**Background**

Racing pilots build their own first-person-view quadcopters and choose motors, boards and camera themselves. They need a bare frame for 5-inch propellers that holds those units, flies precisely and can be repaired between heats. About 400 frames a year are planned.

**Goals**

- Carry 0.45 kg of equipment: a 240 g battery, 50 g of boards and four motors with propellers at 40 g each.
- Take 15 N of upward pull at each motor, and a 30 N pull from the battery at full throttle.
- With motor and propeller fitted, no arm should ring below 100 Hz, so that the gyroscope signal needs little filtering.
- A broken arm must be changed at the field without taking out the boards.
- After landing on its back, the craft must be able to right itself with its own motors.
- The camera looks up at a fixed angle between 45 and 55 degrees.

**Constraints**

- Motors stand on a square, 188 mm across the diagonal. Propellers are 127 mm in diameter and must clear the frame by at least 2 mm.
- Motors have M3 holes on a 16 mm circle. The shaft end and its clip need 6 mm of clear width below.
- Boards: 20 x 20 mm pattern, M3, with at least 20 mm of height for them and the transmitter together.
- Video transmitter: 20 x 20 mm pattern, M2.
- Camera: 14 mm wide, held by M2 screws in its sides, lens up to 12 mm across.
- The battery is held by a 15 mm strap and must not slide.
- Bare frame: no more than 65 g, and within 175 x 175 x 85 mm for the carrying case.
- Use is outdoors, on wet grass and gravel, with constant vibration and frequent crashes.

**Design reasoning**

**What the propellers and the throttle demand**

A 188 mm diagonal puts the motors 133 mm apart, so 127 mm propellers pass each other with 5.9 mm between tips. The body must fit in the middle.

Four motors pull 60 N on a craft of about 0.51 kg. That is 60 / (0.51 x 9.81) = 12 times its weight, and it explains the 30 N at the battery strap. Crashes will load the frame harder than flight does, but no figure is given. I size for thrust and make the arms replaceable.

**Four loose arms**

One plate with four arms would need the fewest joints, but one broken arm would scrap it and bring the boards out with it. I use four separate arms, clamped at their roots between a bottom and a mid plate. Four standoffs carry a top plate 25 mm higher.

Arms that run to the middle could share the board screws, but then changing one disturbs the boards. Mine stop short of the board stack. Each runs straight from a standoff at 24, 11 mm from the middle to its motor, 69.9 mm away.

The battery could ride on top or hang below. On top it would take the place needed for a self-righting prop, so it hangs below. The price is that it meets the ground first. A stone could pierce its cells and set them alight, so before release a tough tray must be added over its underside and front, strapped on with the battery so that the bare frame still fits its case, proved by drop tests on gravel and within the 8 g left under the mass limit. The brief gives the battery's weight but not its size, so the tray's length, depth and thickness have still to be worked out on the batteries that pilots use. The model doesn't have it.

**Two arms crossed under one screw**

Each arm needs two screws to stop it swinging. If the two roots of a pair butted at the centre line, each would need its own second screw some 3.5 mm from that line. The screw pitch would be 7.5 mm, and there would be two more screws and nuts.

Instead the roots cross in a half lap, each tongue 2.5 mm thick, with one shared screw on the centre line. The pitch becomes 11 mm, which cuts screw loads by nearly a third, and bending passes from one arm into the other. The lap is half the thickness, so one arm shape serves all four corners, two of them turned over.

An aluminium 7075-T6 spine, 34 x 6 mm, lies between the front and rear roots with 0.1 mm of play. A blow from ahead pushes the front roots against it and on into the rear pair. It is 4.8 mm high against the arms' 5 mm, so the plates clamp on the arms. Tenons key it to the mid plate. Wet carbon corrodes bare aluminium, so before release the spine must be anodised like the standoffs. The model still has it bare. A 17 x 2 mm gap beneath it passes the battery strap.

**Arm section and sheet**

The shank is 7 x 5 mm. Its weakest section lies 59 mm from the motor: 15 x 59 / (7 x 5² / 6) = 30 MPa.

The plates are phenolic laminate, the sheet we have in stock. It breaks at about 120 MPa in bending, so a shank of it would have a factor of four on thrust, but only about 60 N at the motor would break it. Stiffness rules it out for the arms. With 65 mm free beyond the mid plate and a modulus near 7,500 MPa, the motor would rise 15 x 65³ / (3 x 7,500 x 73) = 2.5 mm. That is 6 N/mm, and with a 40 g rotor the arm would ring at √(6,000 / 0.04) / 2π = 62 Hz.

Phenolic would need about 7 mm of thickness to reach 100 Hz. So the arms are twill carbon laminate, 5 mm thick, bought in at a higher price than our stock. Cut with the shank along the fibres, it has a modulus near 55,000 MPa, and the motor rises 15 x 65³ / (3 x 55,000 x 73) = 0.34 mm. That is 44 N/mm, and with a rigid root the arm rings at √(44,000 / 0.04) / 2π = 167 Hz. The sheet breaks at about 500 MPa in bending, a factor of sixteen on thrust.

**Plates and boards**

The three plates are 2 mm thick. All laminate pieces are routed from sheet, which suits 400 sets a year and needs no tooling. It asks for inside corners of at least 1.1 mm radius, so the mid plate's mortises have dog-boned corners.

Six press nuts sit in the mid plate: four on the 20 mm square for the boards and two over the laps. Board screws enter from below through 6.5 mm holes. Above the nuts' 1.2 mm flanges, 23.8 mm of height is left for the boards and the transmitter, which hangs from the top plate.

The standoffs are turned from aluminium 7075-T6. Their feet flare from 4.5 to 5.3 mm to spread the clamp on the laminate. A knurl gives a grip while their screws are driven.

**Soft parts for the camera and the landing on its back**

A rigid camera bracket would pass each blow to the camera or break. I make the mount of 95 Shore A TPU. Two sleeves, bored 4.4 mm, stretch over the 4.5 mm front standoffs, so it needs no screws of its own. The camera sits in a 14.2 mm seat, tilted up 51 degrees, behind a hood.

A TPU fin stands 34 mm above the top plate on the two front top screws. Its tip is about 11 mm ahead of the middle. On its back the craft rests on the fin and its rear propellers, with the front raised, so the front motors have room to turn it over.

Our printers take no filament this soft. Moulding would take two moulds, with cores for the mount's seat and bores and side slides for the fin's blade, which is much tooling for 800 small parts a year. So both parts are bought as TPU prints from outside, built up from their flat undersides. A print can split between its layers, so the crash tests must cover both.

**Battery, cables and bought parts**

A 3 mm EPDM pad, die cut and self-adhesive, keeps the battery from sliding. The countersunk heads stand 0.5 mm proud of the bottom plate, well within the pad's height.

Motor wires are taped along the arms, which have no channels. Cable ties pass through two slots in the top plate and a cross hole in the fin. The press nuts and twelve M3 screws are bought. The model has them in blackened steel, which rusts in the wet, and faster against carbon, so they must be changed to stainless steel before release.

**Assembly and arm changes**

1. Press the nuts into the mid plate and lay it on its back.
2. Add the spine, one arm of each pair, their partners and the bottom plate.
3. Drive the spine and lap screws, which close the sandwich.
4. Fit each standoff with its arm screw.
5. Press on the camera mount, then fit the top plate, fin and pad.

All screws get thread locker. They are set at 0.5 N m, except the two through the fin, which stop when their heads bed in.

To change an arm, take off the battery, remove that arm's screw and the shared lap screw, and draw the arm out sideways. The boards stay in.

**Check against the brief**

- Motor square, 188 mm diagonal: met, 132.9 mm a side x √2 = 188 mm.
- Propeller clearance, 2 mm: met. In plan, the top plate's front corners clear by 2.6 mm and the camera mount by 2.8 mm.
- Size, 175 x 175 x 85 mm: met, 155 x 143 x 73 mm over ears and fin, with the battery tray off.
- Mass, 65 g: met without the battery tray, about 57 g. With the tray it is still to be weighed.
- 15 N per motor: the shank has a factor of sixteen; the lap and plates are to be tested.
- 100 Hz: 167 Hz by the sum for a rigid root. The lap and plates will give too and lower it. At 15 N they may add 0.6 mm to the shank's 0.34 mm before the arm rings below 100 Hz, so it is to be tested.
- 0.45 kg of equipment and 30 N at the strap: to be tested. The bottom plate is only 3.5 mm wide between each window and the edge the strap pulls on.
- Motor, board, transmitter and camera interfaces: met. Each motor is held by two of its M3 holes, over a relief that clears 6.5 mm. The boards' M3 nuts and the transmitter's M2 holes each stand on a 20 mm square. The camera seat is 14.2 mm wide for 14 mm, and the lens bore is 12.4 mm for 12 mm.
- Height for boards and transmitter, 20 mm: met, 23.8 mm.
- Camera angle, 45 to 55 degrees: met, 51 degrees.
- Arm change with the boards in place: met at the rear, two frame screws besides the motor's own two. At the front it is to be tested: the camera mount covers most of the knurl, so the standoff may turn with its screw. If it does, its foot needs flats for a thin spanner.
- Landing on gravel: missed, as nothing yet shields the battery's cells from a stone.
- Wet grass: missed until the spine is anodised and the screws and nuts are stainless.
- Self-righting, battery grip, crashes and vibration: to be tested. The fin's soft lugs hold little screw tension, so those two screws rely on thread locker.
- 400 a year: routing, turning and bought prints suit it, with no moulds to pay for; not costed.

design.py (build123d, millimetres) builds the pieces and their assembly, and ends with product, the parts list, where each made piece names the folder of its shop programs. Its other words: bodies: what moves as one, the first standing still; joins: how the copies of a body hold; order: each copy with the way it comes from, and how far; carries: the load of its use; yearly: how many are made in a year; spec: the ratings, loads, sizes and flows of such a product; tools: tool points with their payload.

FILE: design.py
"""A 188 mm true-X frame for a 5-inch FPV racing quadcopter. x forward, y left, z up.

The kit is the bare frame: motors, propellers, boards, camera and battery are the buyer's.
Outlines are lists of corners (x, y, radius).
"""
from math import atan2, cos, degrees, hypot, radians, sin, sqrt

from build123d import *


# ---- Layout
WHEELBASE = 188
MOTOR_XY = WHEELBASE / 2 / sqrt(2)
POST_X, POST_Y = 24, 11
PAD_T, PLATE_T, ARM_T, POST_H = 3, 2, 5, 25
Z_BOTTOM = PAD_T
Z_ARM = Z_BOTTOM + PLATE_T
Z_MID = Z_ARM + ARM_T
Z_POST = Z_MID + PLATE_T
Z_TOP = Z_POST + POST_H
Z_FIN = Z_TOP + PLATE_T
STACK_PITCH = 20  # flight stack standard 20 x 20, M3
M3, M3_PITCH, M3_CLEAR, M2_CLEAR = 3, 0.5, 3.1, 2.1  # close clearance holes: the screws also locate the pieces
INSIDE_R = 1.1  # tightest inside corner of the routed pieces
LEAD_IN = 0.1
SOFT = "TPU"  # 95 Shore A, red: it grips, and folds away in a crash; printed outside, as our printers take no soft filament
LAMINATE = "phenolic laminate"  # the plates: in stock
ARM_LAMINATE = "twill carbon laminate"  # bought in, and cut with the shank along the fibres: phenolic arms would ring below 100 Hz

# ---- Arm
ARM_LENGTH = hypot(MOTOR_XY - POST_X, MOTOR_XY - POST_Y)
ARM_ANGLE = degrees(atan2(MOTOR_XY - POST_Y, MOTOR_XY - POST_X))
SHANK_W, SHANK_SHIFT = 7, -0.3
MOTOR_PCD, MOTOR_TURN = 16, -45  # motor standard 16 x 16: two of its four M3 holes on a 16 mm circle
EAR_R = 2.9  # round each motor screw: it carries the whole head, on a wall of nearly half the hole
EAR_X = MOTOR_PCD / 2 + EAR_R
MOTOR_PAD = [(EAR_X, -1.9, EAR_R), (EAR_X, EAR_R, EAR_R), (5.5, EAR_R, 10), (0, 5.1, 5), (-5.5, EAR_R, 10), (-EAR_X, EAR_R, EAR_R)]  # about the motor, along its holes
RELIEF_D = 6.5  # about the motor's axis, for the clip on its shaft
RELIEF_TIP_D, RELIEF_TIP_AT = 4, (-2.1, -1.2)  # the narrow end of the egg
NECK_FRONT, NECK_BACK = (63.2, 30), (57.2, 12)  # where the shank widens to the pad: distance along it, radius
ROOT_FACE_X, ROOT_SWEEP_R = 29.2, 22
ROOT_FLARE = (7, 15)  # where the shank widens to the root: distance along it, radius
ROOT_HEEL = (18.3, 12.4, 1.5)  # the root's sizes are in the frame's axes, for the front left arm
ROOT_KEY_X = 15.1  # the root wraps this far round the end of the spine
LAP_HALF, LAP_PLAY = 4.8, 0.15  # the two arms of a pair cross in a half lap

# ---- Spine
SPINE_L, SPINE_W, SPINE_R = 34, 6, 1.2
SPINE_H = ARM_T - 0.2  # thinner than the thinnest arm sheet, so that the plates clamp on laminate
KEY_PLAY = 0.1  # a side, in the mortises and the arm roots
TENON_PITCH, TENON_W, TENON_H, TENON_R, TENON_EDGE = 14, 4.5, 1.6, 0.3, 0.2
TENONS = [(-TENON_PITCH, 5), (0, 7), (TENON_PITCH, 5)]  # x, length
NOTCH_W, NOTCH_DEPTH = 1.6, 1.3
STRAP_GAP_L, STRAP_GAP_H, STRAP_GAP_R = 17, 2, 1  # passes a 15 mm battery strap

# ---- Bottom plate and battery pad (a quarter of each)
SIDE_LOBE = [(0, 16.2, 30), (12, 18, 7)]
BOTTOM_OUTLINE = [(ROOT_FACE_X, 0, 30), (30, 17.6, 5), (17.5, 14.8, 6), *SIDE_LOBE[::-1]]
BOTTOM_WINDOW = [(0, 4.5, 2), (3.3, 8, 2), (3.3, 13, 1.5)]
ACCESS_D = 6.5  # passes the heads of the stack screws
SINK_D = 5.7  # sunk through two thirds of the plate: the heads stand 0.5 proud, well inside the pad's height
PAD_NOTCH_X, PAD_NOTCH_Y, PAD_END_X = 10.2, 3.7, 22.5  # clears the screw heads
PAD_OUTLINE = [(PAD_NOTCH_X, PAD_NOTCH_Y, 3), (PAD_END_X, PAD_NOTCH_Y, 2), (16.2, 15, 8), *SIDE_LOBE[::-1]]

# ---- Mid plate
MID_OUTLINE = [(29, 0, 20), (28.7, 5, 10), (29.6, 18.4, 4.6), (16.5, 12.5, 6), (10, 14.5, 5), (0, 13.2, 30)]  # a quarter
MID_SLOT = [(0, 9.7, 20), (4.9, 10.3, 1.5), (4.9, 6.5, 2), (0, 5, 8)]  # a half
ARROW = [(5, 0, INSIDE_R), (0, 3.6, INSIDE_R)]  # a half
ARROW_X = (-9, 5.5)
NUT_SEAT_D = 4.2  # reamed for the knurled shank of an M3 press nut

# ---- Top plate (the left half)
TOP_OUTLINE = [(19.2, 0, 7), (27.9, 9.3, 2.5), (27.6, 15.2, 3.6), (18.5, 13.8, 10), (11, 15.1, 12), (2.5, 14, 20), (-6, 15.2, 12),
               (-14, 13.7, 20), (-20, 13.8, 10), (-27.2, 14.6, 3.1), (-27.2, 9, 3), (-19, 5, 10), (-14.9, 0, 4)]
TOP_WINDOWS = [
    [(-14, 5.8, 2), (-6.5, 5.4, 8), (-2.5, 4.2, 6), (2.9, 4.2, 1.3), (-2, 11, 2.5), (-5.5, 11, 1.3), (-5.8, 7.7, 2), (-9.8, 7.7, 2), (-10.7, 10.5, 1.3), (-14, 10.2, 2)],
    [(5, 5.7, 1.8), (18.8, 5.7, 1.8), (18.4, 10, 2), (14.4, 11.2, 1.3), (13.8, 7.9, 1.9), (10.1, 7.9, 1.9), (8.6, 11, 2), (4.1, 11, 1.8)],
]
KEYHOLE = [(0, 1.2, INSIDE_R), (-4, 1.2, 3), (-7.6, 3.2, 2), (-10.7, 0, 2)]
LONG_SLOT_X, LONG_SLOT_L, LONG_SLOT_W = 11, 14, 3.2  # its front end lies under the fin
TIE_SLOT_X, TIE_SLOT_Y, TIE_SLOT_L, TIE_SLOT_W = -12, 3.2, 4.2, 2 * INSIDE_R
VTX_X, VTX_PITCH = 2, 20  # video transmitter standard 20 x 20, M2

# ---- Standoff
POST_D, FOOT_D, FOOT_H, FLARE_H, POST_EDGE = 4.5, 5.3, 1.2, 2.8, 0.1
GROOVE_FROM, GROOVE_W, GROOVE_D = 0.6, 0.4, 4.9  # sets a ring off the foot
KNURL_FROM, KNURL_DEPTH = 4, 0.15  # diamond knurl from here to the top; its crests rise about as far as it is deep; drawn plain
TAP_DRILL_D, TAP_DEPTH, MOUTH_D = M3 - M3_PITCH, 9, 3.2

# ---- Camera mount (origin between the front standoffs, at its underside)
MOUNT_LIFT = 2  # it stands on the flares of the standoffs
MOUNT_H = POST_H - MOUNT_LIFT
SLEEVE_D, SLEEVE_LEAD_IN = 6.8, 0.4
SLEEVE_BORE = POST_D - 0.1  # stretched over the standoff: 0.2 a side tight on the crests of the knurl
CAMERA_TILT, CAMERA_X, CAMERA_Z = 51, 4.6, 15.5  # lens axis, through the side screws
CAMERA_W, CAMERA_R = 14, 1.5  # nano camera standard, 14 x 14 with M2 side screws
SEAT_W = CAMERA_W + 0.2  # the side screws draw the soft cheeks on to the camera
SEAT_BACK, SEAT_FRONT, LENS_FROM = -20, 3, 5  # along the lens axis: open to the rear, and square to 3 ahead of the side screws
SPOT_D, SPOT_Y, SIDE_HOLE_D = 4.2, 8.1, 2.2  # a flat seat for the head of each side screw
HOOD_D, LENS_D, HOOD_FROM, HOOD_L, HOOD_EDGE_R = 15, 12.4, 6, 11, 0.5
HOOD_MOUTH = [(-9, HOOD_L, 0), (-2, HOOD_L, 6), (1.8, 8.9, 2.5), (5, HOOD_L, 4), (9, HOOD_L, 0)]  # across and along the lens axis
# The shell: place along the lens axis, roof and chin from that axis, half width, corner radius.
SHELL_ROWS = [(4, 7.6, 7.6, 7.8, 3.8), (2.5, 7.9, 7.9, 8.2, 2.4), (-0.5, 8, 8, 8.3, 2.4), (-4, 8, 8.4, 8.4, 2.7),
              (-8, 8, 9.3, 8.8, 3.1), (-12, 8, 10.9, 9.6, 3.6), (-17, 8, 14, 11, 4.4)]
SHELL_BACK_X = -1
WEB, WEB_R = [(0, 6, 0), (4.2, 6, 0), (4.8, 7.9, 1.5), (1, 11.7, 0), (0, 11.7, 0)], 2  # blends a sleeve into the shell
CHIN_ROOM_X, CHIN_ROOM_W, CHIN_ROOM_R = 4.4, 13, 1  # the room behind the chin clears the lap screw
CHEEK_WINDOW = [(6, 8.2, 0.6), (9.7, 12.7, 0.6), (9.2, 15, 0.5), (7.2, 13.8, 0.8), (6.1, 11.5, 1.5)]  # x, height
SCOOP = [(5, 1, 0), (1.7, 7, 15), (0.2, 12.5, 10), (0, 17.9, 0.8), (5, 18.7, 0)]  # clears the propeller tip: outward, height
SCOOP_W, SCOOP_TURN = 10, 61

# ---- Fin (origin between the front standoffs, at its underside)
# The blade: height, trailing edge, crease, leading edge; half thickness of its control polygon at the tail, the flute, the crease and the nose
FIN_ROWS = [(0, -11.1, -4.4, 1.4, 2, 1.4, 5.3, 5), (5, -11.1, -4.7, 0.9, 2, 1.3, 4.7, 4.5), (10, -11, -5.3, -0.8, 2, 1.4, 4, 3.9),
            (15, -10.8, -6.2, -3.2, 2, 1.7, 3.1, 3), (20, -10.9, -7.3, -5.2, 1.9, 2.1, 2.4, 2.3), (25, -11.3, -8.6, -7.1, 1.7, 1.9, 2, 1.9),
            (30, -12.1, -10, -8.8, 1.4, 1.6, 1.7, 1.6), (35, -13.1, -11.1, -10, 1, 1.3, 1.4, 1.3)]
FIN_EDGE_R = 0.4
FIN_TIP = [(-14, 34.4, 0), (-12.7, 34.4, 0.6), (-9.4, 32, 2), (-8, 29, 0), (-7, 37, 0), (-14, 37, 0)]  # what is cut off the blade: x, height
FIN_FRONT = [(-0.5, 0, 1), (-1.8, 2, 1.5), (3.7, 8.4, 3)]  # a rib between two hollows; the left half
FIN_FOOT = [*FIN_FRONT, (3.4, 14.8, 3.5), (-7, 13.2, 1), (-4.4, 7.5, 4), (-4.4, 2, 0)]
FIN_HEEL = [(-3, 7.5, 0), (-7, 3.3, 6), (-11.5, 1.6, 1.5)]  # the shelf under the flutes
LUG_T, LUG_SINK, LUG_SINK_D = 2.4, 0.8, 5.9
SADDLE = [(16, LUG_T, 0), (7.2, LUG_T, 6), (2.6, 6.2, 3)]  # the lugs rise into the blade: y, height
TIE_HOLE = [(-8.8, 2.6, 1), (-5.1, 2.6, 1), (-5.3, 4.8, 1.2), (-6.9, 5.6, 1), (-8.5, 4.8, 1.2)]  # x, height

# ---- Bought parts
NUT_D, NUT_H, NUT_SHANK_L, NUT_EDGE = 5.5, 1.2, 1.8, 0.2
NUT_SHANK_D = NUT_SEAT_D + 0.1  # over its straight knurl, which is drawn plain
BUTTON_D, BUTTON_H, BUTTON_RIM, BUTTON_FLAT = 5.7, 1.65, 0.25, 2.6  # ISO 7380 M3
SUNK_D, KEY_AF, KEY_DEPTH, TIP = 6.72, 2, 1.1, 0.35  # ISO 10642 M3
LAP_SCREW_L, ARM_SCREW_L, SPINE_SCREW_L, REAR_SCREW_L, FIN_SCREW_L = 12, 16, 8, 6, 8
Z_SUNK = Z_BOTTOM - (SUNK_D - SINK_D) / 2

POSTS = [(x, y) for x in (POST_X, -POST_X) for y in (POST_Y, -POST_Y)]
LAPS = [(POST_X, 0), (-POST_X, 0)]
STACK = [(x * STACK_PITCH / 2, y * STACK_PITCH / 2) for x in (1, -1) for y in (1, -1)]
VTX_HOLES = [(VTX_X + x * VTX_PITCH / 2, y * VTX_PITCH / 2) for x in (1, -1) for y in (1, -1)]
SPINE_SCREWS = [(TENON_PITCH, 0), (-TENON_PITCH, 0)]
SLEEVES = [(0, POST_Y), (0, -POST_Y)]
ON_FLOOR = (Align.CENTER, Align.CENTER, Align.MIN)
LENS = Plane((CAMERA_X, 0, CAMERA_Z), x_dir=Vector(1, 0, 0).rotate(Axis.Y, 90 - CAMERA_TILT), z_dir=Vector(1, 0, 0).rotate(Axis.Y, -CAMERA_TILT))


def rounded(corners):
    """The face inside a ring of corners (x, y, radius)."""
    with BuildSketch() as sketch:
        with BuildLine():
            FilletPolyline([c[:2] for c in corners], radius=[c[2] for c in corners], close=True)
        make_face()
    face = sketch.face()
    return face if face.normal_at().Z > 0 else -face


def egg(d, tip_d, tip_at):
    """The face of a circle about the origin, drawn out along its tangents to a smaller one."""
    length = hypot(*tip_at)
    c = (d - tip_d) / 2 / length
    s = sqrt(1 - c * c)
    with BuildSketch() as sketch:
        Circle(d / 2)
        Polygon((c * d / 2, -s * d / 2), (length + c * tip_d / 2, -s * tip_d / 2), (length + c * tip_d / 2, s * tip_d / 2), (c * d / 2, s * d / 2), align=None)
        with Locations((length, 0)):
            Circle(tip_d / 2)
    return sketch.face().rotate(Axis.Z, degrees(atan2(*tip_at[::-1])))


def both_sides(half):
    """Corners mirrored about the x axis."""
    return half + [(x, -y, r) for x, y, r in half[::-1] if y]


def both_ends(half):
    """Corners mirrored about the y axis."""
    return half + [(-x, y, r) for x, y, r in half[::-1] if x]


def turned(corners, angle, about=(0, 0), to=(0, 0)):
    """Corners turned about one point and carried to another."""
    c, s = cos(radians(angle)), sin(radians(angle))
    return [(to[0] + (x - about[0]) * c - (y - about[1]) * s, to[1] + (x - about[0]) * s + (y - about[1]) * c, r) for x, y, r in corners]


def from_frame(corners):
    """Corners of the front left arm's root, carried from the frame's axes to the arm's."""
    return turned(corners, -ARM_ANGLE, about=(POST_X, POST_Y))


def from_motor(corners):
    """Corners about the motor's axis, carried to the arm's axes."""
    return turned(corners, MOTOR_TURN, to=(ARM_LENGTH, 0))


MOTOR_HOLES = [c[:2] for c in from_motor([(-MOTOR_PCD / 2, 0, 0), (MOTOR_PCD / 2, 0, 0)])]
ROOT_HOLES = [c[:2] for c in from_frame([(POST_X, POST_Y, 0), (POST_X, 0, 0)])]
LAP_CUT = from_frame([(x, y, 0) for x, y in ((ROOT_KEY_X - 2, LAP_HALF + LAP_PLAY), (ROOT_KEY_X - 2, -LAP_HALF - 1),
                                             (ROOT_FACE_X + 2, -LAP_HALF - 1), (ROOT_FACE_X + 2, LAP_HALF + LAP_PLAY))])


def make_arm():
    """Origin at the standoff screw, x along the shank. One arm fits all four corners: two are turned over."""
    back, front = SHANK_SHIFT + SHANK_W / 2, SHANK_SHIFT - SHANK_W / 2
    key_x, key_y = SPINE_L / 2 + KEY_PLAY, SPINE_W / 2 + KEY_PLAY
    sweep_at = (ROOT_FACE_X - POST_X + front * sin(radians(ARM_ANGLE))) / cos(radians(ARM_ANGLE))
    root = from_frame([ROOT_HEEL, (ROOT_KEY_X, key_y, 0.5), (key_x, key_y, INSIDE_R), (key_x, -LAP_HALF, 1), (ROOT_FACE_X, -LAP_HALF, 0)])
    outline = [(ROOT_FLARE[0], back, ROOT_FLARE[1]), *root, (sweep_at, front, ROOT_SWEEP_R),
               (NECK_FRONT[0], front, NECK_FRONT[1]), *from_motor(MOTOR_PAD), (NECK_BACK[0], back, NECK_BACK[1])]
    with BuildPart() as arm:
        with BuildSketch():
            add(rounded(outline))
            add(egg(RELIEF_D, RELIEF_TIP_D, RELIEF_TIP_AT).moved(Pos(ARM_LENGTH, 0) * Rot(0, 0, MOTOR_TURN)), mode=Mode.SUBTRACT)
            with Locations(*MOTOR_HOLES, *ROOT_HOLES):
                Circle(M3_CLEAR / 2, mode=Mode.SUBTRACT)
        extrude(amount=ARM_T)
        with BuildSketch():
            add(rounded(LAP_CUT))
        extrude(amount=ARM_T / 2, mode=Mode.SUBTRACT)
    return arm.part


def make_bottom_plate():
    with BuildPart() as plate:
        with BuildSketch():
            add(rounded(both_sides(both_ends(BOTTOM_OUTLINE))))
            with PolarLocations(0, 2):
                add(rounded(both_ends(BOTTOM_WINDOW)), mode=Mode.SUBTRACT)
            with Locations(*STACK):
                Circle(ACCESS_D / 2, mode=Mode.SUBTRACT)
        extrude(amount=PLATE_T)
        with Locations(Plane.XY.rotated((180, 0, 0))):
            with Locations(*POSTS, *LAPS, *SPINE_SCREWS):
                CounterSinkHole(M3_CLEAR / 2, SINK_D / 2, counter_sink_angle=90)
    return plate.part


def make_mid_plate():
    with BuildPart() as plate:
        with BuildSketch():
            add(rounded(both_sides(both_ends(MID_OUTLINE))))
            with PolarLocations(0, 2):
                add(rounded(both_ends(MID_SLOT)), mode=Mode.SUBTRACT)
            with Locations(*[(x, 0) for x in ARROW_X]):
                add(rounded(both_sides(ARROW)), mode=Mode.SUBTRACT)
            # Mortises for the spine, with dog-boned corners
            for x, length in TENONS:
                size = (length + 2 * KEY_PLAY, TENON_W + 2 * KEY_PLAY)
                with Locations((x, 0)):
                    Rectangle(*size, mode=Mode.SUBTRACT)
                    with GridLocations(*(s - INSIDE_R * sqrt(2) for s in size), 2, 2):
                        Circle(INSIDE_R, mode=Mode.SUBTRACT)
            with Locations(*POSTS):
                Circle(M3_CLEAR / 2, mode=Mode.SUBTRACT)
        extrude(amount=PLATE_T)
        with Locations(*[(x, y, PLATE_T) for x, y in STACK + LAPS]):
            CounterSinkHole(NUT_SEAT_D / 2, NUT_SEAT_D / 2 + LEAD_IN, counter_sink_angle=90)
    return plate.part


def make_top_plate():
    with BuildPart() as plate:
        with BuildSketch():
            add(rounded(both_sides(TOP_OUTLINE)))
            for window in TOP_WINDOWS:
                for side in (1, -1):
                    add(rounded([(x, side * y, r) for x, y, r in window]), mode=Mode.SUBTRACT)
            add(rounded(both_sides(KEYHOLE)), mode=Mode.SUBTRACT)
            with Locations((LONG_SLOT_X, 0)):
                SlotOverall(LONG_SLOT_L, LONG_SLOT_W, mode=Mode.SUBTRACT)
            with Locations((TIE_SLOT_X, TIE_SLOT_Y), (TIE_SLOT_X, -TIE_SLOT_Y)):
                SlotOverall(TIE_SLOT_L, TIE_SLOT_W, mode=Mode.SUBTRACT)
            with Locations(*VTX_HOLES):
                Circle(M2_CLEAR / 2, mode=Mode.SUBTRACT)
            with Locations(*POSTS):
                Circle(M3_CLEAR / 2, mode=Mode.SUBTRACT)
        extrude(amount=PLATE_T)
    return plate.part


def make_battery_pad():
    with BuildPart() as pad:
        with BuildSketch():
            add(rounded(both_sides(both_ends(PAD_OUTLINE))))
            with Locations(*STACK):
                Circle(ACCESS_D / 2, mode=Mode.SUBTRACT)
        extrude(amount=PAD_T)
    return pad.part


def make_spine():
    """Screwed to the bottom plate, it keys the arm roots and the mid plate and bridges the battery strap."""
    with BuildPart() as spine:
        with BuildSketch():
            RectangleRounded(SPINE_L, SPINE_W, SPINE_R)
        extrude(amount=SPINE_H)
        with BuildSketch(Plane.XY.offset(SPINE_H)):
            for x, length in TENONS:
                with Locations((x, 0)):
                    RectangleRounded(length, TENON_W, TENON_R)
        extrude(amount=TENON_H)
        chamfer(spine.edges().group_by(Axis.Z)[-1], TENON_EDGE)
        with BuildSketch(Plane.XY.offset(SPINE_H)):
            with PolarLocations(TENONS[1][1] / 2, 2):
                SlotOverall(2 * NOTCH_DEPTH, NOTCH_W)
        extrude(amount=TENON_H, mode=Mode.SUBTRACT)
        with BuildSketch(Plane.XZ):
            RectangleRounded(STRAP_GAP_L, 2 * STRAP_GAP_H, STRAP_GAP_R)
        extrude(amount=SPINE_W, both=True, mode=Mode.SUBTRACT)
        with Locations(*[(x, 0) for x, _ in TENONS]):
            Hole(M3 / 2)
    return spine.part


def make_standoff():
    """Diamond-knurled, with a flared and ringed foot; tapped M3 from both ends."""
    with BuildPart() as post:
        with BuildSketch(Plane.XZ):
            Polygon((0, 0), (FOOT_D / 2 - POST_EDGE, 0), (FOOT_D / 2, POST_EDGE), (FOOT_D / 2, FOOT_H), (POST_D / 2, FLARE_H),
                    (POST_D / 2, POST_H - POST_EDGE), (POST_D / 2 - POST_EDGE, POST_H), (0, POST_H), align=None)
            with Locations((GROOVE_D / 2, GROOVE_FROM)):
                Rectangle(FOOT_D, GROOVE_W, align=Align.MIN, mode=Mode.SUBTRACT)
        revolve(axis=Axis.Z)
        Hole(TAP_DRILL_D / 2)
        with Locations(Plane.XY.offset(POST_H), Plane.XY.rotated((180, 0, 0))):
            CounterSinkHole(M3 / 2, MOUTH_D / 2, depth=TAP_DEPTH, counter_sink_angle=90)
    return post.part


def make_camera_mount():
    """A soft shell that holds the camera by its sides and runs out in a lens hood, between two sleeves."""
    turn = radians(SCOOP_TURN)
    with BuildPart() as mount:
        # Hood, with its saddle-shaped mouth
        with BuildSketch(LENS.offset(HOOD_FROM)):
            Circle(HOOD_D / 2)
            Circle(LENS_D / 2, mode=Mode.SUBTRACT)
        extrude(amount=HOOD_L)
        with BuildSketch(Plane(LENS.origin, x_dir=LENS.x_dir, z_dir=(0, -1, 0))):
            add(rounded(HOOD_MOUTH + [(HOOD_MOUTH[-1][0], 2 * HOOD_L, 0), (HOOD_MOUTH[0][0], 2 * HOOD_L, 0)]))
        extrude(amount=HOOD_D, both=True, mode=Mode.SUBTRACT)
        fillet([e for e in mount.edges().filter_by(GeomType.LINE, reverse=True) if LENS.to_local_coords(e @ 0.5).Z > HOOD_FROM + 1], HOOD_EDGE_R)
        # Shell, blended into the hood and swept down into the chin
        sections = [LENS.offset(at) * rounded(both_sides([(chin, half, r), (-roof, half, r)])) for at, roof, chin, half, r in SHELL_ROWS]
        with BuildSketch(LENS.offset(HOOD_FROM), mode=Mode.PRIVATE) as hood:
            Circle(HOOD_D / 2)
        loft([sections[0], hood.sketch])
        loft(sections)
        split(bisect_by=Plane.YZ.offset(SHELL_BACK_X))
        split(bisect_by=Plane.XY)
        # Sleeves, on their webs
        with BuildSketch() as sleeves:
            with Locations(SLEEVES[0]):
                Circle(SLEEVE_D / 2)
            add(rounded(WEB))
            fillet(sleeves.vertices().filter_by_position(Axis.Y, WEB[2][1] + 1, POST_Y + 1).sort_by(Axis.X)[-1], WEB_R)
            mirror(about=Plane.XZ)
        extrude(amount=MOUNT_H)
        # Camera seat, lens bore, and the room behind the chin
        with BuildSketch(LENS.offset(SEAT_FRONT)) as seat:
            RectangleRounded(SEAT_W, SEAT_W, CAMERA_R)
        with BuildSketch(LENS.offset(LENS_FROM)) as bore:
            Circle(LENS_D / 2)
        loft(mode=Mode.SUBTRACT)
        extrude(seat.sketch, amount=SEAT_BACK - SEAT_FRONT, mode=Mode.SUBTRACT)
        extrude(bore.sketch, amount=HOOD_L, mode=Mode.SUBTRACT)
        with BuildSketch():
            RectangleRounded(2 * CHIN_ROOM_X, CHIN_ROOM_W, CHIN_ROOM_R)
        extrude(amount=MOUNT_H / 2, mode=Mode.SUBTRACT)
        # Side screws and cheek windows
        with BuildSketch(Plane.XZ):
            with Locations((CAMERA_X, CAMERA_Z)):
                Circle(SIDE_HOLE_D / 2)
            add(rounded(CHEEK_WINDOW))
        extrude(amount=POST_Y, both=True, mode=Mode.SUBTRACT)
        for side in (1, -1):
            with BuildSketch(Plane((CAMERA_X, side * SPOT_Y, CAMERA_Z), z_dir=(0, side, 0))):
                Circle(SPOT_D / 2)
            extrude(amount=SLEEVE_D, mode=Mode.SUBTRACT)
        # Scoops that face the front motors, and the sleeves' bores
        for side in (1, -1):
            with BuildSketch(Plane((0, side * POST_Y, 0), x_dir=(cos(turn), side * sin(turn), 0), z_dir=(side * sin(turn), -cos(turn), 0))):
                add(rounded(SCOOP))
            extrude(amount=SCOOP_W / 2, both=True, mode=Mode.SUBTRACT)
        with Locations(Plane.XY.rotated((180, 0, 0))):
            with Locations(*SLEEVES):
                CounterSinkHole(SLEEVE_BORE / 2, SLEEVE_BORE / 2 + SLEEVE_LEAD_IN, counter_sink_angle=90)
    return mount.part


def make_fin():
    """Props the craft up when it lies on its back, so that it can flip itself over."""
    with BuildPart() as blade:
        # A broad nose, a crease on each flank, and behind it a hollow flute that runs into the round tail
        for z, tail, crease, nose, at_tail, at_flute, at_crease, at_nose in FIN_ROWS:
            with BuildSketch(Plane.XY.offset(z)):
                with BuildLine():
                    Bezier((crease, at_crease), (nose, at_nose), (nose, at_nose), (nose, 0))
                    Bezier((crease, at_crease), ((3 * crease + tail) / 4, at_flute), ((crease + tail) / 2, at_tail), (tail, at_tail), (tail, 0))
                    mirror(about=Plane.XZ)
                make_face()
        loft()
        with BuildSketch():
            add(rounded(both_sides([*FIN_FRONT[:-1], (*FIN_FRONT[-1][:2], 0), (POST_X, POST_Y, 0)])))
        extrude(amount=FIN_ROWS[-1][0], mode=Mode.SUBTRACT)
    with BuildPart() as heel:
        with BuildSketch():
            add(rounded(both_sides(FIN_HEEL)))
        extrude(amount=LUG_T)
        fillet(heel.edges().group_by(Axis.Z)[-1], FIN_EDGE_R)
    with BuildPart() as fin:
        with BuildSketch():
            add(rounded(both_sides(FIN_FOOT)))
        extrude(amount=SADDLE[-1][1] + 1)
        with BuildSketch(Plane.YZ):
            add(rounded(both_ends(SADDLE[::-1] + [(SADDLE[0][0], 2 * SADDLE[-1][1], 0)])))
        extrude(amount=POST_X, both=True, mode=Mode.SUBTRACT)
        rim = fin.edges().filter_by(Axis.X, reverse=True).filter_by(Axis.Z, reverse=True)
        fillet(rim.filter_by_position(Axis.Z, LUG_T / 2, 2 * SADDLE[-1][1]), FIN_EDGE_R)
        add([heel, blade])
        with BuildSketch(Plane.XZ):
            add(rounded(FIN_TIP))
            add(rounded(TIE_HOLE))
        extrude(amount=POST_Y / 2, both=True, mode=Mode.SUBTRACT)
        with Locations(*[(x, y, LUG_T) for x, y in SLEEVES]):
            CounterBoreHole(M3_CLEAR / 2, LUG_SINK_D / 2, LUG_SINK)
    return fin.part


def make_press_nut():
    with BuildPart() as nut:
        Cylinder(NUT_D / 2, NUT_H, align=ON_FLOOR)
        with BuildSketch():
            Circle(NUT_SHANK_D / 2)
        extrude(amount=-NUT_SHANK_L)
        rims = nut.edges().filter_by(GeomType.CIRCLE).sort_by(Axis.Z)
        chamfer([rims[0], rims[-1]], NUT_EDGE)
        Hole(M3 / 2)
    return nut.part


def make_button_screw(length):
    with BuildPart() as screw:
        with BuildSketch(Plane.XZ):
            with BuildLine():
                Polyline((BUTTON_FLAT / 2, BUTTON_H), (0, BUTTON_H), (0, -length), (M3 / 2 - TIP, -length), (M3 / 2, TIP - length),
                         (M3 / 2, 0), (BUTTON_D / 2, 0), (BUTTON_D / 2, BUTTON_RIM))
                RadiusArc((BUTTON_FLAT / 2, BUTTON_H), (BUTTON_D / 2, BUTTON_RIM), BUTTON_D / 2)
            make_face()
        revolve(axis=Axis.Z)
        with BuildSketch(Plane.XY.offset(BUTTON_H)):
            RegularPolygon(KEY_AF / 2, 6, major_radius=False)
        extrude(amount=-KEY_DEPTH, mode=Mode.SUBTRACT)
    return screw.part


def make_sunk_screw(length):
    with BuildPart() as screw:
        with BuildSketch(Plane.XZ):
            Polygon((0, 0), (0, -length), (M3 / 2 - TIP, -length), (M3 / 2, TIP - length), (M3 / 2, (M3 - SUNK_D) / 2), (SUNK_D / 2, 0), align=None)
        revolve(axis=Axis.Z)
        with BuildSketch():
            RegularPolygon(KEY_AF / 2, 6, major_radius=False)
        extrude(amount=-KEY_DEPTH, mode=Mode.SUBTRACT)
    return screw.part


def arm_place(turn, over):
    """From the front left corner: turned about the frame's middle, and turned over about its centre line."""
    return Pos(0, 0, Z_ARM + ARM_T / 2) * Rot(0, 0, turn) * Rot(over, 0, 0) * Pos(POST_X, POST_Y, -ARM_T / 2) * Rot(0, 0, ARM_ANGLE)


if __name__ == "__main__":
    arm, standoff, press_nut = make_arm(), make_standoff(), make_press_nut()
    lap_screw, arm_screw, spine_screw = (make_sunk_screw(n) for n in (LAP_SCREW_L, ARM_SCREW_L, SPINE_SCREW_L))
    rear_screw, fin_screw = make_button_screw(REAR_SCREW_L), make_button_screw(FIN_SCREW_L)
    head_down = Rot(180, 0, 0)
    assembly = Compound(children=[
        Pos(0, 0, Z_BOTTOM) * make_bottom_plate(),  # Bottom plate-1
        Pos(0, 0, Z_ARM) * make_spine(),  # Spine-1
        arm_place(0, 0) * arm,  # Arm-1
        arm_place(0, 180) * arm,  # Arm-2
        arm_place(180, 0) * arm,  # Arm-3
        arm_place(180, 180) * arm,  # Arm-4
        Pos(0, 0, Z_MID) * make_mid_plate(),  # Mid plate-1
        *[Pos(x, y, Z_POST) * press_nut for x, y in LAPS + STACK],  # Press nut
        *[Pos(x, y, Z_POST) * standoff for x, y in POSTS],  # Standoff
        Pos(POST_X, 0, Z_POST + MOUNT_LIFT) * make_camera_mount(),  # Camera mount-1
        Pos(0, 0, Z_TOP) * make_top_plate(),  # Top plate-1
        Pos(POST_X, 0, Z_FIN) * make_fin(),  # Fin-1
        Pos(0, 0, Z_BOTTOM - PAD_T) * make_battery_pad(),  # Battery pad-1
        *[Pos(x, y, Z_SUNK) * head_down * spine_screw for x, y in SPINE_SCREWS],  # Spine screw
        *[Pos(x, y, Z_SUNK) * head_down * lap_screw for x, y in LAPS],  # Lap screw
        *[Pos(x, y, Z_SUNK) * head_down * arm_screw for x, y in POSTS],  # Arm screw
        *[Pos(x, y, Z_FIN + LUG_T - LUG_SINK) * fin_screw for x, y in POSTS[:2]],  # Fin screw
        *[Pos(x, y, Z_FIN) * rear_screw for x, y in POSTS[2:]],  # Rear screw
    ])


def copies(name, count):
    return [f"{name}-{k + 1}" for k in range(count)]


UP, DOWN = [0, 0, 1], [0, 0, -1]
BATTERY_KG, BOARDS_KG, ROTOR_KG = 0.24, 0.05, 0.04  # what the buyer adds; a rotor is a motor with its propeller
PAYLOAD_KG = round(BATTERY_KG + BOARDS_KG + 4 * ROTOR_KG, 2)
THRUST_N = 15  # one motor at full throttle
STRAP_N = 30  # the battery's pull at full throttle, some twelve times its weight
ROTORS = dict(zip(copies("Arm", 4), ([x * MOTOR_XY, y * MOTOR_XY, Z_MID] for x, y in ((1, 1), (1, -1), (-1, -1), (-1, 1)))))
CARBON, RED = "#33363f plastic", "#f8452f plastic"

product = {
    "name": "5-inch FPV racing drone frame, 188 mm",
    "yearly": 400,
    "pieces": {
        "Arm": {"folder": "arm", "material": ARM_LAMINATE, "finish": CARBON},
        "Bottom plate": {"folder": "bottom_plate", "material": LAMINATE, "finish": CARBON},
        "Mid plate": {"folder": "mid_plate", "material": LAMINATE, "finish": CARBON},
        "Top plate": {"folder": "top_plate", "material": LAMINATE, "finish": CARBON},
        "Spine": {"folder": "spine", "material": "aluminium 7075-T6", "finish": "aluminium"},
        "Standoff": {"folder": "standoff", "material": "aluminium 7075-T6", "finish": "black anodised"},
        "Camera mount": {"folder": "camera_mount", "material": SOFT, "finish": RED},
        "Fin": {"folder": "fin", "material": SOFT, "finish": RED},
        "Battery pad": {"folder": "battery_pad", "material": "rubber EPDM", "finish": "black rubber"},
        "Press nut": {"bought": "knurled press nut M3 for carbon plate, 4.2 mm hole", "material": "steel", "finish": "blackened steel",
                      "threads": [{"male": False, "d": M3, "pitch": M3_PITCH, "from": [0, 0, NUT_H], "to": [0, 0, -NUT_SHANK_L]}]},
        "Spine screw": {"bought": f"ISO10642 M3x{SPINE_SCREW_L}", "finish": "blackened steel"},
        "Lap screw": {"bought": f"ISO10642 M3x{LAP_SCREW_L}", "finish": "blackened steel"},
        "Arm screw": {"bought": f"ISO10642 M3x{ARM_SCREW_L}", "finish": "blackened steel"},
        "Fin screw": {"bought": f"ISO7380 M3x{FIN_SCREW_L}", "finish": "blackened steel"},
        "Rear screw": {"bought": f"ISO7380 M3x{REAR_SCREW_L}", "finish": "blackened steel"},
    },
    "bodies": {"frame": []},
    # All screws are set with medium thread locker, at 0.5 N m, and the two on the soft fin until their heads bed in; they count as plain threads
    "joins": [*[[nut, "Mid plate-1", "press"] for nut in copies("Press nut", 6)],
              *[["Camera mount-1", post, "press"] for post in copies("Standoff", 2)],  # the soft sleeves grip the knurl
              ["Battery pad-1", "Bottom plate-1", "glue"]],  # the pad's own adhesive backing
    "order": [
        {"put": ["Mid plate-1"]},
        {"put": copies("Press nut", 6), "from": UP, "travel": 6},
        # The sandwich is stacked on its back, in a nest with a pocket for each stack nut and a pinned rest under each motor pad
        {"put": ["Spine-1"], "from": DOWN, "travel": 10},
        {"put": ["Arm-1", "Arm-3"], "from": DOWN, "travel": 10},
        {"put": ["Arm-2", "Arm-4"], "from": DOWN, "travel": 10},
        {"put": ["Bottom plate-1"], "from": DOWN, "travel": 10},
        {"put": copies("Spine screw", 2), "from": DOWN, "travel": 12},
        {"put": copies("Lap screw", 2), "from": DOWN, "travel": 16},
        # One corner at a time: a gripper holds the standoff by its knurl while its screw is driven through the closed sandwich
        *[step for post, screw in zip(copies("Standoff", 4), copies("Arm screw", 4))
          for step in ({"put": [post], "from": UP, "travel": 10}, {"put": [screw], "from": DOWN, "travel": 20})],
        {"put": ["Camera mount-1"], "from": UP, "travel": 30},
        {"put": ["Top plate-1"], "from": UP, "travel": 12},
        {"put": copies("Rear screw", 2), "from": UP, "travel": 10},
        {"put": ["Fin-1"], "from": UP, "travel": 10},
        {"put": copies("Fin screw", 2), "from": UP, "travel": 12},
        {"put": ["Battery pad-1"], "from": DOWN, "travel": 8},
    ],
    # The frame has no moving joint, drive or wiring of its own. It carries the buyer's boards, battery and four 2306 motors.
    "tools": [{"on": "Mid plate-1", "at": [0, 0, Z_POST], "payload_kg": PAYLOAD_KG}],  # their weight is taken at the board stack
    "carries": [{"on": on, "newtons": round(kg * 9.81, 1)}
                for on, kg in ((["Bottom plate-1"], BATTERY_KG), (["Mid plate-1"], BOARDS_KG), (copies("Arm", 4), 4 * ROTOR_KG))],
    "spec": {
        "grams": 57,
        "size": [155, 143, 73],
        "mates": [["Arm-1", f"PCD {MOTOR_PCD}"], ["Mid plate-1", f"holes {STACK_PITCH}"], ["Top plate-1", f"holes {VTX_PITCH}"]],
        "loads": [*[{"on": arm, "newtons": THRUST_N, "way": UP, "at": at} for arm, at in ROTORS.items()],
                  {"on": "Bottom plate-1", "newtons": STRAP_N, "way": DOWN, "at": [0, 0, Z_ARM]}],
    },
}
